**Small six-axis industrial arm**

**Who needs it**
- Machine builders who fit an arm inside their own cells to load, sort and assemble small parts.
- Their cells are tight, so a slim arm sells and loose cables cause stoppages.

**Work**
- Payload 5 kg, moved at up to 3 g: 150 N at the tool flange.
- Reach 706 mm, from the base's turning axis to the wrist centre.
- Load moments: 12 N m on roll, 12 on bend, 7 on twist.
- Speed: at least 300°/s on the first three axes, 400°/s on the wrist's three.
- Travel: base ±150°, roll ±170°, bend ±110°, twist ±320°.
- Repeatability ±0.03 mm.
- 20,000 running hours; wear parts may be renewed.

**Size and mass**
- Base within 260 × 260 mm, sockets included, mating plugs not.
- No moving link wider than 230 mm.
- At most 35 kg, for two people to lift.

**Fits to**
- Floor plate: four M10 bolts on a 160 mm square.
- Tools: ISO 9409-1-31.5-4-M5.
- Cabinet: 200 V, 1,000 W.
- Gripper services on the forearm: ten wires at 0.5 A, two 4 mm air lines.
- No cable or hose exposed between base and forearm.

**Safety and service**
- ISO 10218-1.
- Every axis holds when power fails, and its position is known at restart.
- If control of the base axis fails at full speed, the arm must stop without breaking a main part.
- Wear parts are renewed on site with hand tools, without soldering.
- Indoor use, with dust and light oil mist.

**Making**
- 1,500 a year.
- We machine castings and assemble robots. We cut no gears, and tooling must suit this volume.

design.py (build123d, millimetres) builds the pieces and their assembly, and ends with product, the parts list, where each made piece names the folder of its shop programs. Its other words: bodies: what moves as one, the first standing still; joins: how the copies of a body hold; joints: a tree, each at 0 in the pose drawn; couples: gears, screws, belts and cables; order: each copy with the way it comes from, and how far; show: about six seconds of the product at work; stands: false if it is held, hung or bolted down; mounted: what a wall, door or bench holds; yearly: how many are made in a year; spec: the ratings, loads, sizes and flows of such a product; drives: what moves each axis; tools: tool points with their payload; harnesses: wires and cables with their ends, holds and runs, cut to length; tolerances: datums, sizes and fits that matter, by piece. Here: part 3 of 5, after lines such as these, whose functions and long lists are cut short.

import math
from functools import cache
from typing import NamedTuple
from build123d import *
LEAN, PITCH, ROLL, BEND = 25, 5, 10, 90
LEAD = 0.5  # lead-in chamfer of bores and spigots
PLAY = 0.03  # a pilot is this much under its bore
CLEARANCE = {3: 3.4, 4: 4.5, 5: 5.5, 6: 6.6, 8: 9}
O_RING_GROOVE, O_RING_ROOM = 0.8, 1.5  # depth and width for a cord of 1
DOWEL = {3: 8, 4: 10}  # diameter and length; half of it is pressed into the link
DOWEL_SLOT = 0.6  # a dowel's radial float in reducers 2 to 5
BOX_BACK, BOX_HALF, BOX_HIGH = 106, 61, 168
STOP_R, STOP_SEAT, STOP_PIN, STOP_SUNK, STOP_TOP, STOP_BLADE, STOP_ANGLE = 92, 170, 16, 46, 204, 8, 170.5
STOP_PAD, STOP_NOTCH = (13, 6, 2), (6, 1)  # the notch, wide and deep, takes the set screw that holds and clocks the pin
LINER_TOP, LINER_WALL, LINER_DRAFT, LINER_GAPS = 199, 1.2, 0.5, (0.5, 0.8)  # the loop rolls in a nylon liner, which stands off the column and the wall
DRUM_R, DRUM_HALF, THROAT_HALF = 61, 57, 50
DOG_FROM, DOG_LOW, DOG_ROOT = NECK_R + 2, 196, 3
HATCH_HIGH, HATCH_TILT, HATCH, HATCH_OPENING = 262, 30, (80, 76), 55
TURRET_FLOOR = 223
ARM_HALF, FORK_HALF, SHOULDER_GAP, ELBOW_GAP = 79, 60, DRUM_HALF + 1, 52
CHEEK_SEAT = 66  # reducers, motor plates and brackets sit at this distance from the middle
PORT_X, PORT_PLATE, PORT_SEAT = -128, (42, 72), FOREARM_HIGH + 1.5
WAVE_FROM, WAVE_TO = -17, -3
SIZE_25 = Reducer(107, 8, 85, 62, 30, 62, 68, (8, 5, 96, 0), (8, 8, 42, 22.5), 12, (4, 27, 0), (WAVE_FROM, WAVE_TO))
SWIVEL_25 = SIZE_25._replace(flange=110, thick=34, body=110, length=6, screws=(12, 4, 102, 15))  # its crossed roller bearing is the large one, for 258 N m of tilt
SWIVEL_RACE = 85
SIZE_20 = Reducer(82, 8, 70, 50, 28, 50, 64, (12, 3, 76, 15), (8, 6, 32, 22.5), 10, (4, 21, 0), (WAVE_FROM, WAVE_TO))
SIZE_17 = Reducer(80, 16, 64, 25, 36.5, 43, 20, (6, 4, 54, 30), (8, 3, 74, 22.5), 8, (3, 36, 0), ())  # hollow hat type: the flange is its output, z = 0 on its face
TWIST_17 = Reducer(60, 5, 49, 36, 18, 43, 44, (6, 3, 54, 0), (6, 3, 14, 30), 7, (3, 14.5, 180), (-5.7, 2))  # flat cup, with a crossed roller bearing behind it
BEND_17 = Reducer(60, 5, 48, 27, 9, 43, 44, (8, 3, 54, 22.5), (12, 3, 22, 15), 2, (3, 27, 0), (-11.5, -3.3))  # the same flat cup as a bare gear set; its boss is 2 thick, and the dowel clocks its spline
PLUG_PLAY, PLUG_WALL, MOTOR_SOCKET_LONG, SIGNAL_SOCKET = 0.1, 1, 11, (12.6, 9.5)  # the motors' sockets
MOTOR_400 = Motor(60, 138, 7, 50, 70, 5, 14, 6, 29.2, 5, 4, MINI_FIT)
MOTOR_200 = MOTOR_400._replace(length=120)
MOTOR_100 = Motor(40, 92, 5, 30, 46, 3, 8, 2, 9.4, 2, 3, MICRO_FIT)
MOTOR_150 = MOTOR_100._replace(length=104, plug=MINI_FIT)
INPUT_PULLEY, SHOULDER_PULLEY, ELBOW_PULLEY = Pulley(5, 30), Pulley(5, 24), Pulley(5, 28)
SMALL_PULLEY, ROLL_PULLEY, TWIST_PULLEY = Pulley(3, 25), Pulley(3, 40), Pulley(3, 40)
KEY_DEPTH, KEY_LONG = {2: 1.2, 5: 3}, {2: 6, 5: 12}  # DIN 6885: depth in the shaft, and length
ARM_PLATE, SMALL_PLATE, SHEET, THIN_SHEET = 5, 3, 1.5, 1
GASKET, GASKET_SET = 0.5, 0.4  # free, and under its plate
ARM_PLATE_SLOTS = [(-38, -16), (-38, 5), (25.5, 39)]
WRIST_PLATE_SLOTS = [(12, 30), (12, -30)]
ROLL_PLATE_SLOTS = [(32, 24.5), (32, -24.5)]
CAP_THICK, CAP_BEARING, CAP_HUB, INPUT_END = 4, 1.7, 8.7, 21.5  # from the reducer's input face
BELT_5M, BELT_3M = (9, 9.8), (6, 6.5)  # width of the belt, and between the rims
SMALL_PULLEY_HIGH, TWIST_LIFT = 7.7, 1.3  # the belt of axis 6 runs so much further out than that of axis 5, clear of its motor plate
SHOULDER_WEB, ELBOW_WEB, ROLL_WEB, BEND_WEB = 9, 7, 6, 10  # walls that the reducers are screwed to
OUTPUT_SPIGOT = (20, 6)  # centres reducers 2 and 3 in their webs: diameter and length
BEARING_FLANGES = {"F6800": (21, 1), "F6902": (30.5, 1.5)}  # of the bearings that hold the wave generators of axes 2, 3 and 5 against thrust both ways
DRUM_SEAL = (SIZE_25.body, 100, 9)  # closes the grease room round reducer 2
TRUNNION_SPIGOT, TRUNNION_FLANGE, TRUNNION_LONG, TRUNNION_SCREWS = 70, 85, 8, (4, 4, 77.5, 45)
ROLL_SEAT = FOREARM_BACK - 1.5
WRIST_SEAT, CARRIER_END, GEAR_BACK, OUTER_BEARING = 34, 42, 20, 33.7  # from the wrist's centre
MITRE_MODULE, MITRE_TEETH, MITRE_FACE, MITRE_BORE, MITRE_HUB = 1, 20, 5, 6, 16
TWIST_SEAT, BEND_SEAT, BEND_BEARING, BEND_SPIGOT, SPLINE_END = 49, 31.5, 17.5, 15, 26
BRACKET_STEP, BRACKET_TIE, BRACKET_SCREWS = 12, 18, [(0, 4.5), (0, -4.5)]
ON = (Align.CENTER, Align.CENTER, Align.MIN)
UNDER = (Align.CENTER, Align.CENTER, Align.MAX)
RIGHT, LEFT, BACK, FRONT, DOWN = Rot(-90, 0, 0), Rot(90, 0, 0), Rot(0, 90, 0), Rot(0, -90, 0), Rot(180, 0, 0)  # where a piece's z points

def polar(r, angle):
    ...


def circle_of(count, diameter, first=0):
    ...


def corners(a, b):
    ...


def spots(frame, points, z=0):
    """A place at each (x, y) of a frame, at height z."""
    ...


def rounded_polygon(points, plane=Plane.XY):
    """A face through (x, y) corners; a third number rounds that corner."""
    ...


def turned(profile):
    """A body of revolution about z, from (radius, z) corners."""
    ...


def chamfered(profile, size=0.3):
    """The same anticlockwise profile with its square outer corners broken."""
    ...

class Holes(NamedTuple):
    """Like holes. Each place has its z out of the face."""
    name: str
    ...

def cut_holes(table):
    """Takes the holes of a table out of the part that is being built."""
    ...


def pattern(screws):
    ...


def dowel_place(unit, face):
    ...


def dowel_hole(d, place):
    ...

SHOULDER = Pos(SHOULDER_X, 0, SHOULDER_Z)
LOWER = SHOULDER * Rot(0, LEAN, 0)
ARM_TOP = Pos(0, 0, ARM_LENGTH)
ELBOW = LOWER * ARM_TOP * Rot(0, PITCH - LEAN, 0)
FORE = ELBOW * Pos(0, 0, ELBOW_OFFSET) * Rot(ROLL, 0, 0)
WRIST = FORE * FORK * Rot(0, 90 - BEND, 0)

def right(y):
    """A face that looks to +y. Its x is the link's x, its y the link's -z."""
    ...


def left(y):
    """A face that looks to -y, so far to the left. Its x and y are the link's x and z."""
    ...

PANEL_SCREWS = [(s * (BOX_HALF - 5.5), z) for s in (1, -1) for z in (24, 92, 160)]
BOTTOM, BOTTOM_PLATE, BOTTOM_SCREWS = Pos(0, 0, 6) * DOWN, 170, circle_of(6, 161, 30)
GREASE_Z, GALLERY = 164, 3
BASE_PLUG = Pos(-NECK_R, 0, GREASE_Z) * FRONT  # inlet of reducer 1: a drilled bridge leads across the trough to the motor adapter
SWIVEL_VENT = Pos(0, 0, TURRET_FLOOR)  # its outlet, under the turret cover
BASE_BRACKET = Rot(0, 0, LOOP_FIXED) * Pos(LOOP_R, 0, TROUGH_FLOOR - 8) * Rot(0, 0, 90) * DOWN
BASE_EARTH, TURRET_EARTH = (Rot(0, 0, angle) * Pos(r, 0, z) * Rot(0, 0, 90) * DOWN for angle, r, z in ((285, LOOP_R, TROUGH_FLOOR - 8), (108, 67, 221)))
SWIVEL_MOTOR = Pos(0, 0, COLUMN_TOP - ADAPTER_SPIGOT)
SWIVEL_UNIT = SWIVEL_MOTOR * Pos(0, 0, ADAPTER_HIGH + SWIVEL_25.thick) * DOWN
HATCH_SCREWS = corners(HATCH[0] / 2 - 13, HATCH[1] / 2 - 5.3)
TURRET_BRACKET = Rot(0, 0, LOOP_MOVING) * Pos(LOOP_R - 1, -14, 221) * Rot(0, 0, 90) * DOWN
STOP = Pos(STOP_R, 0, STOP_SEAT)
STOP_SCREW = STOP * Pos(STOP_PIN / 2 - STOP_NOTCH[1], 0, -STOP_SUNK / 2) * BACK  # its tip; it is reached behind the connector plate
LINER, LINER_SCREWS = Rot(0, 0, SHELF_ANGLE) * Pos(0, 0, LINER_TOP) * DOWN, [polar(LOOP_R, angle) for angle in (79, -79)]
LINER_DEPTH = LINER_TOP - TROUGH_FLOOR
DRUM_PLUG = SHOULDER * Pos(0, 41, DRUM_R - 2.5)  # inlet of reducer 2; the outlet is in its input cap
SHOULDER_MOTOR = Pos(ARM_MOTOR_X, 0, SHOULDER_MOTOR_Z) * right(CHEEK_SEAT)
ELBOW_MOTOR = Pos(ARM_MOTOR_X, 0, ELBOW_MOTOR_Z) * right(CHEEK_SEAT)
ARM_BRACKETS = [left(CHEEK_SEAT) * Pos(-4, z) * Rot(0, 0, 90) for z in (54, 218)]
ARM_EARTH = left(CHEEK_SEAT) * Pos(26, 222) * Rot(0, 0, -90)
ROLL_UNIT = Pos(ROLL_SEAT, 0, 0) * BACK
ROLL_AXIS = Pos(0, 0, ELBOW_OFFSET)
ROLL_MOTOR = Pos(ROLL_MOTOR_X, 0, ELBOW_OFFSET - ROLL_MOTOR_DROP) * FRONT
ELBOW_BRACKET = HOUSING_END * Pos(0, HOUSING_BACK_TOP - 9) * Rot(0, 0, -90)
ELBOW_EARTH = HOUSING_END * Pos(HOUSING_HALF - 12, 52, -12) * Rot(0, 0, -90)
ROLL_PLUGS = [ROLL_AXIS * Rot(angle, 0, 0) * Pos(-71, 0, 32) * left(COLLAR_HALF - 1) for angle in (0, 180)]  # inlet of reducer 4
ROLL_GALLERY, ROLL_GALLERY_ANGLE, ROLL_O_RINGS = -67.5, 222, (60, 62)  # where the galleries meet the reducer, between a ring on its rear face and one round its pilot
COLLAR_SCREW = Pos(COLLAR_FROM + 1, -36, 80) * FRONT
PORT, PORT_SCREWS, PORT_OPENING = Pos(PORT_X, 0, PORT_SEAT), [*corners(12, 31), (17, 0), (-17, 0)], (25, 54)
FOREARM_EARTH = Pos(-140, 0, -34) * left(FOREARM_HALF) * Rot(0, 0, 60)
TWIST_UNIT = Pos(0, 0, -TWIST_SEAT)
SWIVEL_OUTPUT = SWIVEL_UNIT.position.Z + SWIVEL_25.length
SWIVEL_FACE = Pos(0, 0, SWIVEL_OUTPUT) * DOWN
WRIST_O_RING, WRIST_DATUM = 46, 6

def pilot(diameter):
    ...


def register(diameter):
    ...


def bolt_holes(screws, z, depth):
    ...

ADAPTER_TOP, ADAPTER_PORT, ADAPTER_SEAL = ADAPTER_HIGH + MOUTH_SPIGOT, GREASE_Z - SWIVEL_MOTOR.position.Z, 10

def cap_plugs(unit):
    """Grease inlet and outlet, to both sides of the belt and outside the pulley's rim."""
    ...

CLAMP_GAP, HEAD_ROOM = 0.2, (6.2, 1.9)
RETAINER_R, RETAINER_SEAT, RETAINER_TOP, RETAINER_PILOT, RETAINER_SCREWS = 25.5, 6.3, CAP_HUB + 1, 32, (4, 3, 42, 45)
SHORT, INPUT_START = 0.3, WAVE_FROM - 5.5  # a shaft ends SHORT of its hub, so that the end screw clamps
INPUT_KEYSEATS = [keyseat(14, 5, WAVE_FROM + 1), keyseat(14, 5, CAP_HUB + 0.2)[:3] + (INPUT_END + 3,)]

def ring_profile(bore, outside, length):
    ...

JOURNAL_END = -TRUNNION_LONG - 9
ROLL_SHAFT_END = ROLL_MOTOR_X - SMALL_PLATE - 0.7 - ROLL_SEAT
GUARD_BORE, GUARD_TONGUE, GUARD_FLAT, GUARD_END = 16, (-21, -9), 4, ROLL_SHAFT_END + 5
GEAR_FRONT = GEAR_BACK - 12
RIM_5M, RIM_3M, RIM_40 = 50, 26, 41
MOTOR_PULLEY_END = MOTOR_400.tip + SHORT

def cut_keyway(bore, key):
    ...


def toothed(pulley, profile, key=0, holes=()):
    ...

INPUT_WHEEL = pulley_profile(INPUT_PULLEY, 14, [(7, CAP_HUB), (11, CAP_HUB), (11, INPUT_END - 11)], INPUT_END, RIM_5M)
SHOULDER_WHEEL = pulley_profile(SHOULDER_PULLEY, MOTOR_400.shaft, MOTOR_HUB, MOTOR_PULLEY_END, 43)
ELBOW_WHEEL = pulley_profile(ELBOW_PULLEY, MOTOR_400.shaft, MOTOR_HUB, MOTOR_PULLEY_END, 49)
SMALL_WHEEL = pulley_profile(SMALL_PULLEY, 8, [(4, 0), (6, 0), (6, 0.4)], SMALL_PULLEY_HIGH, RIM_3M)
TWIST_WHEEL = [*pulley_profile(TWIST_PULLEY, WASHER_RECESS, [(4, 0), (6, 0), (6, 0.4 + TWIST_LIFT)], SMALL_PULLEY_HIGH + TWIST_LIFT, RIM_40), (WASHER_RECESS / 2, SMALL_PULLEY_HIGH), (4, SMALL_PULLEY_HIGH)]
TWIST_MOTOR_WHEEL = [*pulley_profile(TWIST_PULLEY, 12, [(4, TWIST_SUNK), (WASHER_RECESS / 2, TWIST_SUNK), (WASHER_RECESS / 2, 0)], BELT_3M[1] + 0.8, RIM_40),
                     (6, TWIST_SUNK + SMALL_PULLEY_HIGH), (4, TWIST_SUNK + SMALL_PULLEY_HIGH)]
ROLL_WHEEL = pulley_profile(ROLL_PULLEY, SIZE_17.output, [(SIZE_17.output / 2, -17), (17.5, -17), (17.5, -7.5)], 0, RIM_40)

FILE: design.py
ROLL_SET_SCREWS = [Rot(0, 0, angle) * Pos(17.5, 0, -12.5) * BACK for angle in (0, 90)]
ROLL_WHEEL_HOLES = [Holes("set screws", "tap", ROLL_SET_SCREWS, 4, 5.5, True)]


@cache
def make_input_pulley():
    return toothed(INPUT_PULLEY, INPUT_WHEEL, 5)


def make_shoulder_motor_pulley():
    return toothed(SHOULDER_PULLEY, SHOULDER_WHEEL, MOTOR_400.key)


def make_elbow_motor_pulley():
    return toothed(ELBOW_PULLEY, ELBOW_WHEEL, MOTOR_200.key)


@cache
def make_small_pulley():
    return toothed(SMALL_PULLEY, SMALL_WHEEL, MOTOR_100.key)


def make_twist_pulley():
    return toothed(TWIST_PULLEY, TWIST_WHEEL, MOTOR_100.key)


def make_twist_motor_pulley():
    return toothed(TWIST_PULLEY, TWIST_MOTOR_WHEEL, MOTOR_100.key)


def make_roll_pulley():
    return toothed(ROLL_PULLEY, ROLL_WHEEL, holes=ROLL_WHEEL_HOLES)


# ================================================================ sheet pieces
def sheet_piece(blank, thickness, holes=()):
    with BuildPart() as piece:
        extrude(blank, thickness)
        cut_holes(holes)
    return piece.part


def pierced(outline, *rows):
    """An outline less rows of (diameter, points)."""
    with BuildSketch() as blank:
        add(outline)
        for diameter, points in rows:
            with Locations(*points):
                Circle(diameter / 2, mode=Mode.SUBTRACT)
    return blank.sketch


def tapped(name, points, thread, thickness):
    return Holes(name, "tap", spots(Pos(0, 0, thickness), points), thread, thickness, True)


def motor_plate_blank(outline, motor, slots, way, travel=3):
    """The slots let the motor slide to tension its belt."""
    with BuildSketch() as blank:
        add(rounded_polygon(outline))
        Circle(motor.pilot / 2 + 0.2, mode=Mode.SUBTRACT)
        with Locations(*slots):
            SlotCenterToCenter(travel, CLEARANCE[4], rotation=way, mode=Mode.SUBTRACT)
    return blank.sketch


def motor_screws(motor):
    return circle_of(4, motor.circle, 45)

def arm_plate_blank():
    return motor_plate_blank([(-44, -24, 2), (-34, -24, 2), (-31, -30.5, 2), (31, -30.5, 3), (32, 46, 4), (20, 46, 4), (10, 31, 6), (-31, 31, 3), (-34, 15, 2), (-44, 13, 2)], MOTOR_400, ARM_PLATE_SLOTS, 90)


ARM_PLATE_HOLES = [tapped("motor screws", motor_screws(MOTOR_400), MOTOR_400.screw, ARM_PLATE)]
SMALL_PLATE_HOLES = [tapped("motor screws", motor_screws(MOTOR_100), MOTOR_100.screw, SMALL_PLATE)]


@cache
def make_arm_motor_plate():
    return sheet_piece(arm_plate_blank(), ARM_PLATE, ARM_PLATE_HOLES)


def wrist_plate_blank():
    half = [(20.5, 35.5, 3), (4, 35.5, 3), (-4, 20.5, 4), (-20.5, 20.5, 3)]
    return motor_plate_blank(half + [(x, -y, r) for x, y, r in reversed(half)], MOTOR_100, WRIST_PLATE_SLOTS, 0)


@cache
def make_wrist_motor_plate():
    return sheet_piece(wrist_plate_blank(), SMALL_PLATE, SMALL_PLATE_HOLES)


def roll_plate_blank():
    """An open fork, through which the fitter sees the belt and reaches it."""
    half = [(20, 10, 3), (28, 19.3, 3), (39.5, 19.3, 2), (39.5, 29.7, 2), (25.3, 29.7, 2), (25.3, 24.3, 2), (18, 24.3, 3), (10, 20.5, 3), (-20.5, 20.5, 3)]
    return motor_plate_blank(half + [(x, -y, r) for x, y, r in reversed(half)], MOTOR_100, ROLL_PLATE_SLOTS, 0, 5)


def make_roll_motor_plate():
    return sheet_piece(roll_plate_blank(), SMALL_PLATE, SMALL_PLATE_HOLES)


LARGE_RIM, SMALL_RIM = (RIM_5M, 4.2, SHEET), (RIM_3M, 3.2, THIN_SHEET)


def rim_disc(d, hole, thickness):
    return sheet_piece(pierced(Circle(d / 2), (hole, [(0, 0)])), thickness)


@cache
def make_large_pulley_rim():
    return rim_disc(*LARGE_RIM)


@cache
def make_small_pulley_rim():
    return rim_disc(*SMALL_RIM)


BRACKET_WIDE, BRACKET_FOOT, BRACKET_WEB, BRACKET_END, BRACKET_NECK, BRACKET_NOTCH = 17, -4.5, 7, 24, 8, 5


def tie_notches():
    with BuildSketch() as pair:
        with Locations(*[(0, s * (BRACKET_NECK / 2 + BRACKET_NOTCH)) for s in (1, -1)]):
            SlotOverall(2 * BRACKET_NOTCH, BRACKET_NOTCH, rotation=90)
    return pair.sketch


def bent_strip(side, neck):
    """Bent from strip: two screws in its foot, and a neck in its tongue for a tie."""
    with BuildPart() as bracket:
        extrude(rounded_polygon(side, Plane.XZ), BRACKET_WIDE / 2, both=True)
        with Locations(*BRACKET_SCREWS):
            Cylinder(CLEARANCE[3] / 2, 4 * SHEET, mode=Mode.SUBTRACT)
        extrude(neck * tie_notches(), 2 * SHEET, both=True, mode=Mode.SUBTRACT)
    return bracket.part


@cache
def make_cable_bracket():
    web, top = BRACKET_WEB, BRACKET_STEP
    return bent_strip([(BRACKET_FOOT, 0), (web + SHEET, 0, 2 * SHEET), (web + SHEET, top - SHEET, SHEET), (BRACKET_END, top - SHEET), (BRACKET_END, top), (web, top, 2 * SHEET),
                          (web, SHEET, SHEET), (BRACKET_FOOT, SHEET)], Pos(BRACKET_TIE, 0, top))


def make_elbow_cable_bracket():
    end = BRACKET_END
    return bent_strip([(BRACKET_FOOT, 0), (end + SHEET, 0, 2 * SHEET), (end + SHEET, end), (end, end), (end, SHEET, SHEET), (BRACKET_FOOT, SHEET)], Pos(end, 0, BRACKET_TIE) * BACK)


LID = 3


def hatch_blank():
    return pierced(RectangleRounded(*HATCH, 8), (CLEARANCE[4], HATCH_SCREWS))


def make_turret_cover():
    return sheet_piece(hatch_blank(), LID)


def bottom_blank():
    return pierced(Circle(BOTTOM_PLATE / 2), (CLEARANCE[4], BOTTOM_SCREWS), (3, [(-60, 0)]))  # with a drain hole


def make_bottom_plate():
    return sheet_piece(bottom_blank(), SHEET)


PORT_SOCKETS, PORT_AIR = [(0, -16.5), (0, 2.5)], [(-8, 23.5), (7, 23.5)]
PORT_HOLES = [tapped("sockets", PORT_SOCKETS, 12, LID), tapped("air ports", PORT_AIR, 5, LID)]


def port_blank():
    return pierced(RectangleRounded(*PORT_PLATE, 4), (CLEARANCE[3], PORT_SCREWS))


def make_port_plate():
    return sheet_piece(port_blank(), LID, PORT_HOLES)


class Receptacle(NamedTuple):
    """MIL-DTL-5015 box receptacle."""
    at: tuple
    flange: float
    screws: float
    shell: float
    rear: float
    pins: int

    @property
    def holes(self):
        return [(self.at[0] + x, self.at[1] + y) for x, y in corners(self.screws / 2, self.screws / 2)]

    @property
    def contacts(self):
        return [p for k in range(4) for p in circle_of(6 * k or 1, 9 * k)][-self.pins:] if self.pins > 19 else [(0, 0), *circle_of(5, 9), *circle_of(11, 18)]


POWER_SOCKET, ENCODER_SOCKET = Receptacle((-23, 48), 50.8, 39.7, 44.5, 41.3, 37), Receptacle((27, 43), 38.1, 29.4, 31.8, 28.6, 17)  # MS3102 shells 28 and 20
PANEL_USER, PANEL_AIR, PANEL_EARTH, PANEL_CLIP = (-10, 108), [(-37, 86), (-15, 86)], (-24.5, 121), (-26, 135)
BOARD_AT, BOARD, BOARD_SCREWS, BOARD_THICK, STANDOFF = (24, 88), (46, 52), corners(19, 22), 1.6, 6
PANEL_STANDOFFS = [(BOARD_AT[0] + x, BOARD_AT[1] + y) for x, y in BOARD_SCREWS]
PANEL_HOLES = [tapped("small screws", POWER_SOCKET.holes + ENCODER_SOCKET.holes + PANEL_STANDOFFS + [PANEL_CLIP], 3, LID), tapped("earth", [PANEL_EARTH], 4, LID), tapped("user ports", [PANEL_USER, *PANEL_AIR], 12, LID)]


def panel_blank():
    outline = Pos(0, (BOX_HIGH + 13) / 2) * RectangleRounded(2 * BOX_HALF, BOX_HIGH - 13, 4)
    return pierced(outline, (CLEARANCE[4], PANEL_SCREWS), *[(socket.rear + 0.6, [socket.at]) for socket in (POWER_SOCKET, ENCODER_SOCKET)])


def make_connector_plate():
    return sheet_piece(panel_blank(), LID, PANEL_HOLES)


# Outline, opening and screw holes of each plate's gasket. The rims of the hollow covers are too narrow for one, and are set in sealant
GASKETS = {"Connector": (panel_blank, (0, BOX_HIGH / 2 + 6, 2 * BOX_HALF - 22, BOX_HIGH - 30), 4, PANEL_SCREWS),
           "Turret": (hatch_blank, (0, 0, 60, HATCH_OPENING - 1), 4, HATCH_SCREWS),
           "Port": (port_blank, (0, 0, PORT_OPENING[0], PORT_OPENING[1] - 1.5), 3, PORT_SCREWS)}


def make_gasket(name):
    plate, (x, y, *opening), screw, screws = GASKETS[name]
    blank = pierced(Face(plate().face().outer_wire()), (CLEARANCE[screw], screws))
    with BuildPart() as gasket:
        with BuildSketch():
            add(blank)
            with Locations((x, y)):
                Rectangle(*opening, mode=Mode.SUBTRACT)
        extrude(amount=GASKET)
    return gasket.part


def make_stop_pad():
    with BuildPart() as pad:
        Box(*STOP_PAD, align=ON)
    return pad.part


def make_encoder_board():
    return sheet_piece(pierced(Rectangle(*BOARD), (3.2, BOARD_SCREWS)), BOARD_THICK)


# ================================================================ bought parts
def socket_head(profile, across, depth):
    with BuildPart() as screw:
        add(turned(profile))
        with BuildSketch(Plane.XY.offset(profile[-1][1])):
            RegularPolygon(across / 2, 6, major_radius=False)
        extrude(amount=-depth, mode=Mode.SUBTRACT)
    return screw.part


def shank(d, length):
    return [(0, -length), (0.4 * d, -length), (d / 2, 0.1 * d - length), (d / 2, 0)]


@cache
def make_cap_screw(d, length):
    head, key = {3: (5.5, 2.5), 4: (7, 3), 5: (8.5, 4), 6: (10, 5), 8: (13, 6)}[d]
    return socket_head([*shank(d, length), (head / 2, 0), (head / 2, 0.9 * d), (head / 2 - 0.09 * d, d), (0, d)], key, 0.55 * d)


@cache
def make_button_screw(d, length):
    return socket_head([*shank(d, length), (0.95 * d, 0), (0.95 * d, 0.08 * d), (0.86 * d, 0.22 * d), (0.42 * d, 0.55 * d), (0, 0.55 * d)], {3: 2, 4: 2.5}[d], 0.33 * d)


@cache
def make_set_screw(d, length):
    return socket_head([*shank(d, length), (0, 0)], d / 2, d / 2)


@cache
def make_grease_plug(d):
    return socket_head([*shank(d, 5), (0.8 * d, 0), (0.8 * d, 2), (0.8 * d - 0.5, 2.5), (0, 2.5)], d / 2 + 0.5, 2)


@cache
def make_ring(bore, outside, thick):
    return turned(ring_profile(bore, outside, thick))


def hexagon_on(profile, across, start, end):
    with BuildPart() as part:
        add(turned(profile))
        with BuildSketch(Plane.XY.offset(start)):
            RegularPolygon(across / 2, 6, major_radius=False)
            Circle(across / 2 - 0.6, mode=Mode.SUBTRACT)
        extrude(amount=end - start)
    return part.part


@cache
def make_standoff():
    return hexagon_on([*shank(3, LID), (2.5, 0), (2.5, STANDOFF), (1.5, STANDOFF), (1.5, 1), (0, 1)], 5.5, 0, STANDOFF)


BEARINGS = {"685": (5, 11, 5), "688": (8, 16, 5), "F6800": (10, 19, 5), "F6902": (15, 28, 7), "6805": (25, 37, 7), "6710": (50, 62, 6), "6810": (50, 65, 7)}
FAST_BEARINGS = ("685", "688", "F6800", "F6902")  # clearance C3: the press fit of their thin inner rings takes up the normal one
LIP_SEALS = {size[0]: size for size in ((12, 16, 3), (20, 28, 4), (25, 35, 5), (40, 46, 4), DRUM_SEAL)}


def raceway(r, width):
    return [(r, width / 2 - 0.9), (r - 0.5, width / 2 - 0.5), (r - 0.5, width / 2 + 0.5), (r, width / 2 + 0.9)]


@cache
def make_inner_ring(name):
    bore, outside, width = BEARINGS[name]
    race = bore / 2 + 0.16 * (outside - bore)
    return turned([(bore / 2, 0), (race, 0), *raceway(race, width), (race, width), (bore / 2, width)])


@cache
def make_outer_ring(name):
    """With its balls and seals, which stand back from the faces."""
    bore, outside, width = BEARINGS[name]
    race, rim = bore / 2 + 0.16 * (outside - bore) + 0.03, outside / 2 - 0.16 * (outside - bore)
    flange, thick = BEARING_FLANGES.get(name, (outside, 0))
    step = [(outside / 2, width - thick), (flange / 2, width - thick)] * (thick > 0)
    return turned([(race, 0.3), (rim, 0.3), (rim, 0), (outside / 2, 0), *step, (flange / 2, width), (rim, width), (rim, width - 0.3), (race, width - 0.3), *reversed(raceway(race, width))])


@cache
def make_lip_seal(shaft, outside, width):
    r, rim = shaft / 2, outside / 2
    return turned([(r + 0.6, 0), (rim, 0), (rim, width), (rim - 0.7, width), (rim - 0.7, 1), (r + 1, 1), (r + 0.7, width - 0.4), (r, width - 0.4), (r, width - 1.2)])


@cache
def make_dowel(d):
    return turned(chamfered([(0, 0), (d / 2, 0), (d / 2, DOWEL[d]), (0, DOWEL[d])], d / 10))


@cache
def make_cable_liner():
    return turned([(19, -20, 0.8), (21, -20), (21, 0), (27, 0), (27, 2), (19, 2, 1.8)])


def make_tube_bush():
    return turned([(8.87, -4.4), (12.5, -4.4), (12.5, 5, 1), (7.8, 5, 3.5), (7.8, 0), (8.87, 0)])


@cache
def make_o_ring(bore, cord=1):
    with BuildPart() as ring:
        Torus((bore + cord) / 2, cord / 2)
    return ring.part


@cache
def make_key(width):
    with BuildPart() as key:
        with BuildSketch(Plane.YZ):
            SlotOverall(KEY_LONG[width], width, rotation=90)
        extrude(amount=width)
    return key.part


def motor_sockets(motor):
    """The mouths of the power and the encoder socket, z out."""
    if motor.square > 40:  # the power plug's latch faces away from the encoder's plug, where a finger reaches it
        beside_cap = Pos(23, 0, 14 - motor.length)
        return [beside_cap * Pos(0, -13.5) * DOWN, beside_cap * Pos(0, 8) * DOWN * Rot(0, 0, 90)]
    # the power plug leaves over a corner, so that the one of motor 5 draws out past motor 6
    return [Rot(0, 0, 45) * Pos(19.5, 0, 25 - motor.length) * BACK, Pos(13, -15.2, 26 - motor.length) * BACK]


@cache
def make_motor_stator(motor):
    """Flange, stator, brake and encoder cap."""
    cap, cap_r = (25, 18) if motor.square > 40 else (33, 15)
    relief = motor.circle - 2 * motor.screw - 0.4
    power, signal = motor_sockets(motor)
    wide, high = motor.plug.wide + 2 * PLUG_PLAY, motor.plug.high + 2 * PLUG_PLAY
    with BuildPart() as stator:
        for start, end, diagonal in ((0, -motor.thick, motor.circle + 2.4 * motor.screw), (-motor.thick, cap - motor.length, relief)):
            with BuildSketch(Plane.XY.offset(start)):
                Rectangle(motor.square, motor.square)
                Rectangle(diagonal, diagonal, rotation=45, mode=Mode.INTERSECT)
            extrude(amount=end - start)
        Cylinder(cap_r, motor.length, align=UNDER)
        Cylinder(pilot(motor.pilot), motor.square / 20 - 0.5, align=ON)
        with Locations(power):
            Box(wide + 2 * PLUG_WALL, high + 2 * PLUG_WALL, MOTOR_SOCKET_LONG, align=UNDER)
            Box(wide, high, motor.plug.deep, align=UNDER, mode=Mode.SUBTRACT)
        with Locations(signal):
            Box(*SIGNAL_SOCKET, MOTOR_SOCKET_LONG, align=UNDER)
        with Locations(*motor_screws(motor)):
            Cylinder(CLEARANCE[motor.screw] / 2, motor.thick, align=UNDER, mode=Mode.SUBTRACT)
        add(rotor_body(motor, 0.05), mode=Mode.SUBTRACT)
    return stator.part


def rotor_body(motor, gap=0):
    neck, magnets, end = 0.6 * motor.shaft + 0.4 + gap, motor.square / 4 + 8 * gap, 0.5 * motor.square - motor.length
    return turned([(0, end - 8 * gap), (neck, end - 8 * gap), (neck, end + 22 - 8 * gap), (magnets, end + 22 - 8 * gap), (magnets, 8 * gap - 12), (neck, 8 * gap - 12), (neck, motor.shoulder), (0, motor.shoulder)])


@cache
def make_motor_rotor(motor):
    with BuildPart() as rotor:
        add(rotor_body(motor))
        Cylinder(pilot(motor.shaft), motor.tip, align=ON)
        with BuildSketch(Plane.YZ.offset(motor.shaft / 2 - KEY_DEPTH[motor.key])):
            with Locations((0, (motor.tip + motor.shoulder) / 2)):
                SlotOverall(0.8 * (motor.tip - motor.shoulder), motor.key, rotation=90)
        extrude(amount=motor.key)
        cut_holes([Holes("end screw", "tap", [Pos(0, 0, motor.tip)], motor.end_screw, 2 * motor.end_screw)])
    return rotor.part


def o_ring_bore(unit):
    return unit.mouth + 3 if unit.cup > 45 else WRIST_O_RING


def face_groove(bore, z, into=-1):
    """The corners of an O-ring's groove in a face, from the outside in."""
    outer = bore / 2 + 1.2
    return [(outer, z), (outer, z + into * O_RING_GROOVE), (outer - O_RING_ROOM, z + into * O_RING_GROOVE), (outer - O_RING_ROOM, z)]


def roller_race(unit, gap):
    """The crossed roller bearing's parting line, from the output's end inward."""
    r, z = (SWIVEL_RACE / 2 + gap, 6) if unit == SWIVEL_25 else (unit.output / 2 + gap, 4 - 0.8 * unit.length)
    vee = [(r, z - 2.5), (r + 2.5, z), (r, z + 2.5)]
    return [(r, 0), *vee, (r, 12 + 10 * gap), (unit.cup / 2 + gap, 12 + 10 * gap)] if unit == SWIVEL_25 else [(r, 3 - unit.length), *vee, (unit.cup / 2 + gap, z + 5 - 4 * gap)]


@cache
def make_reducer_housing(unit):
    """Circular spline and the outer race of the crossed roller bearing."""
    race, top, recess = roller_race(unit, 0.05), unit.thick, 4 if unit.cup > 45 else 2
    front = race[0][1]
    body = [(pilot(unit.body) - LEAD, front), (pilot(unit.body), front + LEAD), (pilot(unit.body), 0)] * (front < 0)
    with BuildPart() as housing:
        add(turned([*body, (unit.flange / 2, 0), (unit.flange / 2, top), *face_groove(o_ring_bore(unit), top), (unit.mouth / 2, top), (unit.mouth / 2, top - recess), (race[-1][0], top - recess), *reversed(race)]))
        cut_holes([bolt_holes(unit.screws, top, top)])
    return housing.part


def wave_span(unit):
    return (unit.thick + WAVE_FROM + 2, unit.thick + WAVE_TO - 0.5) if unit.cup > 45 else (-3.2, 1.2) if unit == BEND_17 else (-1.7, 2.7)


@cache
def make_reducer_output(unit):
    """Flexspline, inner race and output flange. Its middle is the grease outlet on axes 1 and 6, and the seat of the input shaft's 688 on 2 and 3."""
    r, cup, (start, end), face, seat = pilot(unit.output), pilot(unit.cup), wave_span(unit), -unit.length, unit.thick + INPUT_START - 1
    spigot, tip = pilot(OUTPUT_SPIGOT[0]), face - OUTPUT_SPIGOT[1]
    middle = {SWIVEL_25: [(8, seat), (3, seat), (3, face), *reversed(face_groove(8, face, 1))],
              TWIST_17: [(8, start - 4), (2, start - 4), (2, face)]}.get(unit, [(8, seat), (0, seat), (0, tip), (spigot - LEAD, tip), (spigot, tip + LEAD), (spigot, face)])
    with BuildPart() as output:
        add(turned([(r - 0.3, face), (r, face + 0.3), *[(r, 0)] * (unit == SWIVEL_25), *roller_race(unit, -PLAY / 2), (cup, end), (cup - 0.5, end), (cup - 0.5, start - 2.5), (8, start - 2.5), *middle]))
        with Locations(*spots(Pos(0, 0, face), pattern(unit.output_screws))):
            Cylinder(unit.output_screws[1] / 2, unit.thread_depth, align=ON, mode=Mode.SUBTRACT)
        pin, place = unit.dowel[0], dowel_place(unit, Pos(0, 0, face) * DOWN)
        cut_holes([dowel_hole(pin, place)])
        if unit in (SIZE_25, SIZE_20):
            with BuildSketch(place):  # the hole is drawn out radially, so that the dowel only clocks and the spigot centres
                SlotCenterToCenter(DOWEL_SLOT, pin)
            extrude(amount=-DOWEL[pin] / 2 - LEAD, mode=Mode.SUBTRACT)
    return output.part


def make_bend_spline():
    r, spigot, teeth, top, end = pilot(BEND_17.flange), register(BEND_17.body), BEND_17.cup / 2 + 0.1, BEND_17.thick, SPLINE_END - BEND_SEAT
    with BuildPart() as spline:
        add(turned([(teeth, end), (spigot - 0.3, end), (spigot, end + 0.3), (spigot, 0), (r, 0), (r, top), *face_groove(WRIST_O_RING, top), (BEND_17.mouth / 2, top), (BEND_17.mouth / 2, top - 2), (teeth, top - 2)]))
        cut_holes([bolt_holes(BEND_17.screws, top, top)])
        with BuildSketch(dowel_place(BEND_17, Location())):  # a slot, so that the dowel only clocks
            SlotCenterToCenter(DOWEL_SLOT, BEND_17.dowel[0] + PLAY)
        extrude(amount=top, mode=Mode.SUBTRACT)
    return spline.part


def make_bend_cup():
    r, boss, bore, face, thick, rim = BEND_17.cup / 2, BEND_17.output / 2, BEND_SPIGOT / 2, -BEND_17.length, BEND_17.thread_depth, BEND_17.thick - 2
    with BuildPart() as cup:
        add(turned([(bore + 0.3, face), (boss, face), (boss, face + 0.7), (r, face + 0.7), (r, rim), (r - 0.5, rim), (r - 0.5, face + 1.2), (boss, face + 1.2), (boss, face + thick), (bore, face + thick), (bore, face + 0.3)]))
        cut_holes([bolt_holes(BEND_17.output_screws, face + thick, thick)])
    return cup.part


def make_wave_generator(unit, bore, key, hub):
    (start, end), (low, high) = wave_span(unit), (unit.thick + z for z in unit.hub)
    with BuildPart() as cam:
        add(Pos(0, 0, start) * make_ring(bore + 2, unit.cup - 1.1, end - start))
        add(Pos(0, 0, low) * make_ring(bore, hub, high - low))
        with Locations((0, 0, low)):  # room for an end washer
            Cylinder(6.5, 5, align=UNDER, mode=Mode.SUBTRACT)
        with PolarLocations(0.36 * unit.cup, 4):  # grease ways
            Cylinder(2, 60, mode=Mode.SUBTRACT)
        cut_keyway(bore, key)
    return cam.part


SWIVEL_HUB_END = MOTOR_PULLEY_END + 1.5


def make_swivel_wave_generator():
    """z = 0 on the motor's flange. The hub is shut at the top, so that no grease gets down its keyway past the lip seal."""
    with BuildPart() as cam:
        add(turned([(7, MOTOR_400.shoulder), (12, MOTOR_400.shoulder), (12.5, MOTOR_400.shoulder + 1.5), (12.5, ADAPTER_TOP + 2), (SIZE_25.cup / 2 - 0.55, ADAPTER_TOP + 2),
                    (SIZE_25.cup / 2 - 0.55, MOTOR_PULLEY_END), (7, MOTOR_PULLEY_END)]))
        with PolarLocations(0.36 * SIZE_25.cup, 4):
            Cylinder(2, 60, mode=Mode.SUBTRACT)
        cut_keyway(MOTOR_400.shaft, MOTOR_400.key)
        add(Pos(0, 0, MOTOR_PULLEY_END) * make_ring(4.2, 25, SWIVEL_HUB_END - MOTOR_PULLEY_END))
    return cam.part


def make_roll_reducer_output():
    """Hat flexspline and outer race."""
    r, race = SIZE_17.body / 2 - 2.95, SIZE_17.thick - 5.5
    with BuildPart() as output:
        add(turned([(14.05, 0), (pilot(SIZE_17.flange), 0), (pilot(SIZE_17.flange), SIZE_17.thick), (r, SIZE_17.thick), (r, race + 3), (r + 3, race), (r, race - 3), (r, 6), (14.05, 6)]))
        cut_holes([bolt_holes(SIZE_17.output_screws, SIZE_17.thick, SIZE_17.thick), dowel_hole(3, dowel_place(SIZE_17, DOWN))])
        with BuildSketch(dowel_place(SIZE_17, Location())):  # the hole is drawn out radially, so that the dowel only clocks and the pilot centres
            SlotCenterToCenter(DOWEL_SLOT, 3)
        extrude(amount=DOWEL[3] / 2 + 0.5, mode=Mode.SUBTRACT)
    return output.part


ROLL_CAM, ROLL_PORTS, ROLL_RING = (17, 24.5), ROLL_GALLERY - ROLL_SEAT, 22.5  # from the output face: the wave generator, the grease pockets, the O-ring round the pilot


def make_roll_reducer_housing():
    """Circular spline, inner race and rear bearing shield."""
    r, race, cup, body, back = SIZE_17.body / 2 - 3, SIZE_17.thick - 5.5, SIZE_17.cup / 2, pilot(SIZE_17.body), SIZE_17.length
    groove = [(body - depth, ROLL_RING + side * O_RING_ROOM / 2) for depth, side in ((0, -1), (O_RING_GROOVE, -1), (O_RING_GROOVE, 1), (0, 1))]
    with BuildPart() as housing:
        add(turned([(cup, 6.5), (r, 6.5), (r, race - 3), (r + 3, race), (r, race + 3), (r, SIZE_17.thick + 0.5), (body, SIZE_17.thick + 0.5), *groove, (body, back),
                    *face_groove(ROLL_O_RINGS[0], back), (14.05, back), (14.05, 29), (cup, 29)]))
        with Locations(*spots(Pos(0, 0, back), pattern(SIZE_17.screws))):
            Cylinder(SIZE_17.screws[1] / 2, SIZE_17.thread_depth, align=UNDER, mode=Mode.SUBTRACT)
        # A pocket under each gallery: grease goes in behind the wave generator, through the teeth, and out from in front of it
        for angle, slant, depth in ((ROLL_GALLERY_ANGLE, 0, 12), (ROLL_GALLERY_ANGLE - 180, 50, 18)):
            pocket = Rot(0, 0, angle) * Pos(body - 1.5, 0, ROLL_PORTS) * BACK
            with Locations(pocket):
                Box(4, 24, 2, align=ON, mode=Mode.SUBTRACT)
            with Locations(pocket * Rot(0, -slant, 0) * Pos(0, 0, 1)):
                Cylinder(GALLERY / 2, depth, align=UNDER, mode=Mode.SUBTRACT)
    return housing.part


def make_roll_wave_generator():
    """On its hollow shaft, with two flats for the pulley's set screws."""
    cam, (start, end), seat, bore = SIZE_17.cup / 2 - 0.1, ROLL_CAM, ROLL_SHAFT_END - 17, SIZE_17.mouth / 2
    with BuildPart() as shaft:
        add(turned([(bore, 2.5), (14, 2.5), (14, start), (cam, start), (cam, end), (14, end), (14, seat), (pilot(SIZE_17.output), seat), (pilot(SIZE_17.output), ROLL_SHAFT_END), (bore, ROLL_SHAFT_END)]))
        with PolarLocations((14 + cam) / 2, 4):  # grease ways
            Cylinder(2, 60, mode=Mode.SUBTRACT)
        with Locations(*[Pos(0, 0, ROLL_SHAFT_END) * place for place in ROLL_SET_SCREWS]):
            Box(6, 10, 5.5, align=UNDER, mode=Mode.SUBTRACT)
    return shaft.part


CONE = MITRE_MODULE * MITRE_TEETH / math.sqrt(2)  # from the apex to the large end of the teeth


def on_cone(height, across=0, distance=CONE):
    """A point of a mitre tooth: its height over the pitch cone and its side offset, both as at the large end."""
    share = distance / CONE
    return Vector((CONE + height) / math.sqrt(2), across, (CONE - height) / math.sqrt(2)) * share


def mitre_flank():
    """(height, half width) of a tooth gap from root to tip: a 20 degree involute on the back cone, with 0.1 of backlash."""
    base, flank = CONE * math.cos(math.radians(20)), []
    for r in (base + (CONE + 1.3 * MITRE_MODULE - base) * k / 6 for k in range(7)):
        roll = math.acos(base / r)
        half = (math.pi * MITRE_MODULE / 4 + 0.025) / CONE + math.tan(roll) - roll - math.tan(math.radians(20)) + math.radians(20)
        flank.append((r * math.cos(half) - CONE, r * math.sin(half)))
    return [(-1.3 * MITRE_MODULE, 0.3), (-1.05 * MITRE_MODULE, flank[0][1]), *flank]


GEAR_TOE, GEAR_HEEL, GEAR_ROOT = on_cone(MITRE_MODULE, 0, CONE - MITRE_FACE), on_cone(MITRE_MODULE), on_cone(-2.4 * MITRE_MODULE)


@cache
def make_mitre_gear():
    flank = mitre_flank()
    outline = flank + [(height, -half) for height, half in reversed(flank)]
    with BuildPart() as gap:
        loft([Face(Wire.make_polygon([on_cone(*p, distance) for p in outline])) for distance in (CONE / 2, CONE + 1)], ruled=True)
    with BuildPart() as gear:
        add(turned([(MITRE_BORE / 2, GEAR_FRONT), (GEAR_TOE.X + GEAR_TOE.Z - GEAR_FRONT, GEAR_FRONT), *[(p.X, p.Z) for p in (GEAR_TOE, GEAR_HEEL, GEAR_ROOT)],
                    (MITRE_HUB / 2, GEAR_ROOT.Z), (MITRE_HUB / 2, GEAR_BACK), (MITRE_BORE / 2, GEAR_BACK)]))
        with PolarLocations(0, MITRE_TEETH):
            add(gap.part, mode=Mode.SUBTRACT)
        cut_keyway(MITRE_BORE, 2)
    return gear.part


def make_belt(driven, driver, span):
    """Round the driven pulley at the origin and the motor's at x = span; teeth are drawn on the free spans."""
    width, back, tooth = (BELT_5M[0], 1.5, 1.5) if driven.pitch == 5 else (BELT_3M[0], 1.2, 0.9)
    lean = math.degrees(math.acos((driven.radius - driver.radius) / span))
    with BuildPart() as belt:
        with BuildSketch():
            for more, mode in ((back, Mode.ADD), (0, Mode.SUBTRACT)):
                (x0, y0), (x1, y1) = polar(driven.radius + more, lean), polar(driver.radius + more, lean)
                with BuildLine():
                    ThreePointArc((x0, y0), (-driven.radius - more, 0), (x0, -y0))
                    Line((x0, -y0), (span + x1, -y1))
                    ThreePointArc((span + x1, -y1), (span + driver.radius + more, 0), (span + x1, y1))
                    Line((span + x1, y1), (x0, y0))
                make_face(mode=mode)
            free = [Rot(0, 0, lean) * Pos(driven.radius - 0.3, -k * driven.pitch) for k in range(3, int(span / driven.pitch) - 2)]
            with Locations(*[(p.position.X, side * p.position.Y) for p in free for side in (1, -1)]):
                Circle(tooth)
        extrude(amount=width)
    return belt.part


SOCKET_DEPTH, PIPE_THREAD = 12, (13.157, 1.337)


def make_receptacle(socket):
    with BuildPart() as part:
        with BuildSketch():
            RectangleRounded(socket.flange, socket.flange, 4)
            with GridLocations(socket.screws, socket.screws, 2, 2):
                Circle(CLEARANCE[3] / 2, mode=Mode.SUBTRACT)
        extrude(amount=3)
        add(turned([(0, -SOCKET_DEPTH), (socket.rear / 2, -SOCKET_DEPTH), (socket.rear / 2, 1), (socket.shell / 2, 1), (socket.shell / 2, 21), (socket.shell / 2 - 3, 21), (socket.shell / 2 - 3, 7), (0, 7)]))
        with Locations(*spots(Pos(0, 0, 7), socket.contacts)):
            Cylinder(0.8, 8, align=ON)
    return part.part


@cache
def make_user_socket():
    return hexagon_on([*shank(12, 6), (6.8, 0), (6.8, 2), (6, 2), (6, 8), (4.5, 8), (4.5, 3), (0, 3)], 14, 0, 2)


@cache
def make_nut(d, across, high):
    return hexagon_on(ring_profile(d, across - 0.4, high), across, 0, high)


@cache
def make_dust_cap():
    with BuildPart() as cap:
        add(turned([(5.85, 0), (7.5, 0), (7.5, 6), (8.8, 6), (8.8, 8, 0.8), (0, 8), (0, 6), (5.85, 6)]))
        # its tether
        extrude(rounded_polygon([(7, 0.2), (15, 0.2, 3.3), (15, 7.1, 3.3), (7, 7.1), (7, 6.3), (14.2, 6.3, 2.5), (14.2, 1, 2.5), (7, 1)], Plane.XZ), 1.5, both=True)
    return cap.part


@cache
def make_air_inlet():
    """A 1/4 pipe socket outside, M12x1 in the plate, a 4 mm push-in inside."""
    return hexagon_on([(1.3, -SOCKET_DEPTH), (5, -SOCKET_DEPTH), (5, -6), (6, -6), (6, 0), (8.3, 0), (8.3, 14), (PIPE_THREAD[0] / 2, 14), (PIPE_THREAD[0] / 2, 3), (1.3, 3)], 17, 0, 13)


ELBOW_MOUTH, BARB_END = Pos(0, 0, 10) * FRONT, 8


@cache
def make_air_elbow():
    """The tube goes in along +x; a barb under the thread takes the inner hose."""
    with BuildPart() as elbow:
        add(hexagon_on([(0, -BARB_END), (1.25, -BARB_END), (1.6, 2 - BARB_END), (1.3, 2 - BARB_END), (1.3, -3.5), *shank(5, 3.5)[1:], (3.8, 0), (3.8, 4), (4.4, 4), (4.4, 15, 2), (0, 15)], 8, 0, 3.5))
        with Locations(ELBOW_MOUTH):
            Cylinder(4.2, 9, align=ON)
            Cylinder(2.8, 9, align=ON, mode=Mode.SUBTRACT)
        Cylinder(0.9, 20, mode=Mode.SUBTRACT)
    return elbow.part


@cache
def make_release_collar():
    return turned([(2, 4), (2.8, 4), (2.8, 9.8), (4.6, 9.8), (4.6, 11, 0.5), (2, 11)])


@cache
def make_tie_mount():
    """A saddle with an eye for the tie of a tool's cable."""
    with BuildPart() as mount:
        with BuildSketch():
            with Locations((2, 0)):
                RectangleRounded(11, 9, 1.5)
            Circle(CLEARANCE[3] / 2, mode=Mode.SUBTRACT)
        extrude(amount=4)
        with BuildSketch(Plane.YZ.offset(3.2)):
            with Locations((0, 5.5)):
                RectangleRounded(8.6, 9, 2.5)
            with Locations((0, 6.8)):
                RectangleRounded(5.6, 3.4, 1, mode=Mode.SUBTRACT)
        extrude(amount=3)
    return mount.part


BATTERY_R, BATTERY_LONG, CLIP_REACH = 7.25, 50, 13


def make_battery():
    return turned([(0, 0), (BATTERY_R, 0, 1), (BATTERY_R, BATTERY_LONG, 1), (0, BATTERY_LONG)])


def make_battery_clip():
    with BuildPart() as clip:
        with BuildSketch(Plane.YZ):
            with Locations((-CLIP_REACH / 2 + 2, 1.5)):
                Rectangle(CLIP_REACH + 4, 3)
            with Locations((-CLIP_REACH, BATTERY_R + 1)):
                Circle(BATTERY_R + 0.9)
                Circle(BATTERY_R, mode=Mode.SUBTRACT)
        extrude(amount=5, both=True)
        Cylinder(CLEARANCE[3] / 2, 8, mode=Mode.SUBTRACT)
    return clip.part


# ================================================================ where each copy sits, and how it gets there
AT, BODIES, JOINS, JOINTS, COUPLES = {}, {"base": []}, [], [], []
WORLD = Location()


def up(frame, z):
    return frame * Pos(0, 0, z)


def point(frame, x=0, y=0, z=0):
    return [round(v, 3) for v in (frame * Pos(x, y, z)).position]


def way(frame, x=0, y=0, z=0):
    return [round(v, 6) for v in (frame * Pos(x, y, z)).position - frame.position]


def last(piece):
    return f"{piece}-{len(AT[piece])}"


def put(piece, body, *places, side=1, travel=50, pressed=None):
    """A step of the order: the copies come in along their own z, from above it or (side -1) from below."""
    copies = []
    for place in places:
        AT.setdefault(piece, []).append(place)
        copies.append(last(piece))
    BODIES.setdefault(body, []).extend(copies)
    if pressed:
        JOINS.append([last(piece), last(pressed), "press"])
    return {"put": copies, "from": way(places[0], z=side), "travel": travel}


def together(*steps):
    return {**steps[0], "put": [copy for step in steps for copy in step["put"]]}


def group(name, frame, steps, side=1, travel=150):
    """Built on the bench, then brought in along the frame's z."""
    return [{"group": name, "steps": steps}, {"put": ["@" + name], "from": way(frame, z=side), "travel": travel}]


def cap_screws(size, body, places):
    return put(f"Cap screw {size}", body, *places)


def cover_screws(size, body, places):
    return put(f"Cover screw {size}", body, *places)


def button_screws(size, body, places):
    return put(f"Button screw {size}", body, *places, travel=20)


def slot_screws(size, body, places):
    return [put("Washer M4", body, *places), cap_screws(f"{size}, thread lock", body, [up(p, WASHER) for p in places])]


def bearing(name, place, inner, outer, side=1, pressed=None):
    return together(put(f"Bearing {name} inner ring", inner, place, side=side, pressed=pressed), put(f"Bearing {name} outer ring", outer, place))


def o_ring(unit, body, frame, side=1):
    return put(f"O-ring {o_ring_bore(unit)}", body, up(frame, unit.thick - O_RING_GROOVE / 2), side=side)


def key(seat, body, frame, end=1):
    shaft, width, start, _ = seat
    place = frame * Pos(shaft / 2 - KEY_DEPTH[width], 0, start + KEY_LONG[width] / 2)
    return {"put": put(f"Key {width}x{width}", body, place)["put"], "path": [way(place, x=width), way(place, z=20 * end)]}


def dowel(d, body, link, place):
    return put(f"Dowel {d}x{DOWEL[d]}", body, up(place, -DOWEL[d] / 2), pressed=link)


def set_screws(body, *places):
    return put("Set screw M4x5, thread lock", body, *places)


def hinge(name, on, moves, frame, limits=None):
    JOINTS.append({"name": name, "type": "hinge", "on": on, "moves": moves, "at": point(frame), "axis": way(frame, z=1), **({"range": limits} if limits else {})})


def geared(shaft, axis, ratio):
    name = axis.capitalize()
    COUPLES.append({"follows": shaft, "drive": axis, "ratio": ratio, "between": [f"{name} wave generator-1", f"{name} reducer output-1"], "unit": True})


def belted(axis, shaft, driver, driven):
    COUPLES.append({"follows": f"{axis} rotor", "drive": shaft, "between": [driver, driven], "belt": f"{axis.capitalize()} belt-1"})


def toward(frame, target):
    """The frame turned about its z until its x points at the target."""
    seen = (frame.inverse() * target).position
    return frame * Rot(0, 0, math.degrees(math.atan2(seen.Y, seen.X)))


def servo(name, motor, axis, body, frame, screw):
    """A motor, screwed on from behind its flange."""
    hinge(f"{axis} rotor", body, f"{axis} rotor", frame)
    return [together(put(f"{name} stator", body, frame, side=-1), put(f"{name} rotor", f"{axis} rotor", frame)),
            cap_screws(screw, body, spots(frame * DOWN, motor_screws(motor), motor.thick))]


def screwed_down(piece, thick, screw, body, place):
    return [put(piece, body, place, travel=25), button_screws(screw, body, [up(place, thick)])]


def end_screw(washer, thick, screw, body, place):
    """It only retains the hub. It is locked, and snug (M4 0.35 N m, M3 0.18), so that its washer stays flat."""
    return screwed_down(washer, thick, f"{screw}, thread lock", body, place)


def retainer_screws(body, frame, screws, top):
    return button_screws("M3x6, thread lock", body, spots(frame, pattern(screws), top - HEAD_ROOM[1]))


def earth_screw(body, place):
    return screwed_down("Washer M4", WASHER, "M4x6", body, place)


def bracket(body, place, sunk=False, piece="Cable bracket"):
    """sunk: turned over, so that its tongue lies behind the seat."""
    return [put(piece, body, up(place, SHEET) * DOWN if sunk else place, side=-1 if sunk else 1), button_screws("M3x6", body, spots(place, BRACKET_SCREWS, SHEET))]


WASHER = 0.8
hinge("swivel", "base", "turret", Pos(0, 0, SWIVEL_OUTPUT), [-170, 170])
hinge("shoulder", "turret", "lower arm", SHOULDER * RIGHT, [-150 - LEAN, 65 - LEAN])

hinge("elbow", "lower arm", "elbow housing", ELBOW * RIGHT, [-71 + LEAN - PITCH, 190 + LEAN - PITCH])  # -71 to 190 against the lower arm; with the shoulder's lean it reaches -136 and 255 against the level
hinge("roll", "elbow housing", "forearm", FORE * ROLL_UNIT, [-190 - ROLL, 190 - ROLL])
hinge("bend", "forearm", "wrist", WRIST * RIGHT, [BEND - 125, BEND + 125])
hinge("twist", "wrist", "flange", WRIST * TWIST_UNIT, [-360, 360])


def fit_swivel():
    """Motor 1 and its reducer go in, and come out, from above with the turret off."""
    geared("swivel rotor", "swivel", -80)
    return [
        put("Base", "base", WORLD),
        *bracket("base", BASE_BRACKET, True),
        put("Grease plug M8", "base", BASE_PLUG),
        *group("stop", STOP, [
            put("Stop pin", "base", STOP),
            *[put("Stop pad", "base", up(STOP, (DOG_LOW + STOP_TOP) / 2 - STOP_SEAT) * side(STOP_BLADE / 2)) for side in (left, right)]]),
        set_screws("base", up(STOP_SCREW, 5)),
        put("Trough liner", "base", LINER, side=-1, travel=110),
        {**button_screws("M3x6, thread lock", "base", [place * DOWN for place in spots(LINER, LINER_SCREWS, LINER_DEPTH - LINER_WALL)]), "travel": 110},
        *earth_screw("base", BASE_EARTH),
        *group("swivel motor", WORLD, [
            put("Motor adapter", "base", SWIVEL_MOTOR),
            put("Lip seal 25", "base", up(SWIVEL_MOTOR, ADAPTER_SEAL), pressed="Motor adapter"),
            *servo("Motor 400 W", MOTOR_400, "swivel", "base", SWIVEL_MOTOR, "M5x16"),
            put("Swivel wave generator", "swivel rotor", SWIVEL_MOTOR),
            *screwed_down("Sealing washer M4", THIN_SHEET, "M4x8, thread lock", "swivel rotor", up(SWIVEL_MOTOR, SWIVEL_HUB_END))], travel=200),
        o_ring(SWIVEL_25, "base", SWIVEL_UNIT, -1),
        together(put("Swivel reducer housing", "base", SWIVEL_UNIT, side=-1), put("Swivel reducer output", "turret", SWIVEL_UNIT)),
        {**cap_screws("M4x50", "base", spots(SWIVEL_UNIT * DOWN, pattern(SWIVEL_25.screws))), "travel": 60},
        put("O-ring 8", "turret", up(SWIVEL_FACE, O_RING_GROOVE / 2), side=-1)]


def fit_turret():
    """The harness lies in the open trough by now, and is tied to the turret while this hangs over it."""
    return [
        *group("turret", WORLD, [
            put("Turret", "turret", WORLD),
            dowel(4, "turret", "Turret", dowel_place(SWIVEL_25, SWIVEL_FACE)),
            dowel(4, "turret", "Turret", dowel_place(SIZE_25, SHOULDER * right(CHEEK_SEAT - SIZE_25.length))),
            put("Lip seal 85", "turret", SHOULDER * right(DRUM_HALF - 0.5) * DOWN, side=-1, pressed="Turret"),
            *bracket("turret", TURRET_BRACKET),
            *earth_screw("turret", TURRET_EARTH),
            put("Grease plug M6", "turret", DRUM_PLUG, SWIVEL_VENT)]),
        cap_screws("M8x20", "turret", spots(WORLD, pattern(SIZE_25.output_screws), TURRET_FLOOR))]


def fit_arm_joint(axis, unit, cheek, drum, body, gap, web, screws, motor_name, motor, seat, plate):
    """Axis 2 or 3: reducer and belt in the right cheek, trunnion in the left. drum and body: the link between the cheeks."""
    name, shaft, rotor = axis.capitalize(), f"{axis} input", f"{axis} rotor"
    cap, trunnion = cheek * right(CHEEK_SEAT + unit.thick), cheek * left(gap + TRUNNION_LONG)
    slots = [Location(p.position, seat.orientation) for p in spots(plate, ARM_PLATE_SLOTS, ARM_PLATE / 2)]
    hinge(shaft, "lower arm", shaft, cap)
    steps = [
        together(put(f"{name} reducer housing", "lower arm", cheek * right(CHEEK_SEAT)), put(f"{name} reducer output", body, drum * right(CHEEK_SEAT))),
        o_ring(unit, "lower arm", cheek * right(CHEEK_SEAT)),
        {**cap_screws(screws[0], body, spots(drum * left(web + unit.length - CHEEK_SEAT), pattern(unit.output_screws))), "travel": 140},
        put("Wave washer 65", body, up(trunnion, JOURNAL_END - 1)),
        *group(f"{axis} support", trunnion, [
            put("Trunnion", "lower arm", trunnion),
            bearing("6810", up(trunnion, JOURNAL_END), "lower arm", body, -1, "Trunnion"),
            put("Cable liner", "lower arm", up(trunnion, CAP_THICK), pressed="Trunnion")]),
        cap_screws("M4x12", "lower arm", spots(trunnion, pattern(TRUNNION_SCREWS), CAP_THICK)),
        put("Wave washer 16", body, up(cap, INPUT_START - 1)),
        *group(shaft, cap, [
            put(f"{name} input cap", "lower arm", cap),
            set_screws("lower arm", *[cap * plug for plug in cap_plugs(unit)]),
            bearing("F6902", up(cap, CAP_BEARING), shaft, "lower arm"),
            put("Bearing retainer", "lower arm", cap),
            retainer_screws("lower arm", cap, RETAINER_SCREWS, RETAINER_TOP),
            put("Input shaft", shaft, cap, side=-1, pressed="Bearing F6902 inner ring"),
            put("Lip seal 20", "lower arm", up(cap, CAP_BEARING) * DOWN, pressed=f"{name} input cap"),
            {**key(INPUT_KEYSEATS[1], shaft, cap), "path": [way(cap, z=20)]},  # along its open-ended seat
            put("Input pulley", shaft, cap, pressed="Input shaft"),
            key(INPUT_KEYSEATS[0], shaft, cap, -1),
            put(f"{name} wave generator", shaft, up(cap, -unit.thick), side=-1, pressed="Input shaft"),
            bearing("688", up(cap, INPUT_START), shaft, body, -1, "Input shaft")]),
        cap_screws(screws[1], "lower arm", spots(cap, pattern(unit.screws), CAP_THICK)),
        *group(f"{axis} motor", seat, [
            put("Arm motor plate", "lower arm", plate),
            *servo(motor_name, motor, axis, "lower arm", seat, "M5x12"),
            put(f"{name} motor pulley", rotor, seat)], travel=170),
        *slot_screws("M4x12", "lower arm", [up(p, ARM_PLATE / 2) for p in slots]),
        put(f"{name} belt", "lower arm", up(toward(cap, seat), INPUT_END - sum(BELT_5M) / 2)),
        *end_screw("Large pulley rim", SHEET, "M4x8", shaft, up(cap, INPUT_END)),
        *end_screw("Large pulley rim", SHEET, "M4x8", rotor, up(seat, MOTOR_PULLEY_END))]
    belted(axis, shaft, last(f"{name} motor pulley"), last("Input pulley"))
    return steps


def fit_lower_arm():
    geared("shoulder input", "shoulder", 80)
    geared("elbow input", "elbow", -80)
    return [
        put("Lower arm", "lower arm", LOWER, travel=160),
        *[step for place in ARM_BRACKETS for step in bracket("lower arm", LOWER * place)],
        *earth_screw("lower arm", LOWER * ARM_EARTH),
        *fit_arm_joint("shoulder", SIZE_25, LOWER, SHOULDER, "turret", SHOULDER_GAP, SHOULDER_WEB, ("M8x20", "M5x20"),
                       "Motor 400 W", MOTOR_400, LOWER * SHOULDER_MOTOR, LOWER * SHOULDER_MOTOR),
        *group("elbow housing", ELBOW, [
            put("Elbow housing", "elbow housing", ELBOW),
            dowel(4, "elbow housing", "Elbow housing", dowel_place(SIZE_20, ELBOW * right(CHEEK_SEAT - SIZE_20.length))),
            *[put("Grease plug M5", "elbow housing", ELBOW * plug) for plug in ROLL_PLUGS],
            cover_screws("M4x10", "elbow housing", [ELBOW * COLLAR_SCREW]),
            *earth_screw("elbow housing", ELBOW * ELBOW_EARTH)], travel=140),
        *fit_arm_joint("elbow", SIZE_20, LOWER * ARM_TOP, ELBOW, "elbow housing", ELBOW_GAP, ELBOW_WEB, ("M6x16", "M3x20"),
                       "Motor 200 W", MOTOR_200, LOWER * ELBOW_MOTOR, up(LOWER * ELBOW_MOTOR, ARM_PLATE) * DOWN)]


def small_motor(axis, body, seat, plate, name="Motor 100 W", motor=MOTOR_100):
    return [put(plate, body, seat), *servo(name, motor, axis, body, seat, "M3x8")]


def small_washer(body, place):
    return end_screw("End washer M3", THIN_SHEET, "M3x6", body, place)


def small_rim(body, pulley):
    return end_screw("Small pulley rim", THIN_SHEET, "M3x6", body, up(pulley, SMALL_PULLEY_HIGH))


def fit_roll():
    unit, fixed, seat = FORE * ROLL_UNIT, ELBOW * ROLL_AXIS * ROLL_UNIT, ELBOW * ROLL_MOTOR
    pulley = up(fixed, ROLL_SHAFT_END)
    hinge("roll input", "elbow housing", "roll input", fixed)
    geared("roll input", "roll", -50)
    driver = up(seat, MOTOR_150.shoulder)
    belted("roll", "roll input", "Small pulley-1", "Roll pulley-1")
    return [
        *group("forearm", unit, [
            put("Forearm", "forearm", FORE),
            *earth_screw("forearm", FORE * FOREARM_EARTH),
            dowel(3, "forearm", "Forearm", dowel_place(SIZE_17, unit)),
            put("Guard tube", "forearm", unit, travel=100, pressed="Forearm"),
            together(put("Roll reducer output", "forearm", unit, travel=90), put("Roll reducer housing", "elbow housing", fixed), put("Roll wave generator", "roll input", fixed)),
            cap_screws("M3x22", "forearm", spots(unit, pattern(SIZE_17.output_screws), SIZE_17.thick)),
            put(f"O-ring {ROLL_O_RINGS[1]}", "elbow housing", up(fixed, ROLL_RING)),
            put(f"O-ring {ROLL_O_RINGS[0]}", "elbow housing", up(fixed, SIZE_17.length - O_RING_GROOVE / 2)),
            put("Roll pulley", "roll input", pulley),
            *[set_screws("roll input", up(pulley * place, -0.5)) for place in ROLL_SET_SCREWS],
            put("Tube bush", "forearm", up(unit, GUARD_END), pressed="Guard tube")], -1),
        {**cap_screws("M4x12", "elbow housing", spots(fixed, pattern(SIZE_17.screws), SIZE_17.length + ROLL_WEB)), "travel": 130},
        # the belt is hung on the large pulley in the open housing; the motor's pulley, which has no outer rim, then goes into its loop
        put("Roll belt", "elbow housing", up(toward(pulley, seat), -BELT_3M[0]), travel=100),
        *group("roll motor", seat, [
            *small_motor("roll", "elbow housing", seat, "Roll motor plate", "Motor 150 W", MOTOR_150),
            put("Small pulley", "roll rotor", driver),
            *small_washer("roll rotor", up(driver, SMALL_PULLEY_HIGH))], -1, 120),
        *slot_screws("M4x10", "elbow housing", spots(seat * DOWN, ROLL_PLATE_SLOTS)),
        *bracket("elbow housing", ELBOW * ELBOW_BRACKET, True, "Elbow cable bracket")]
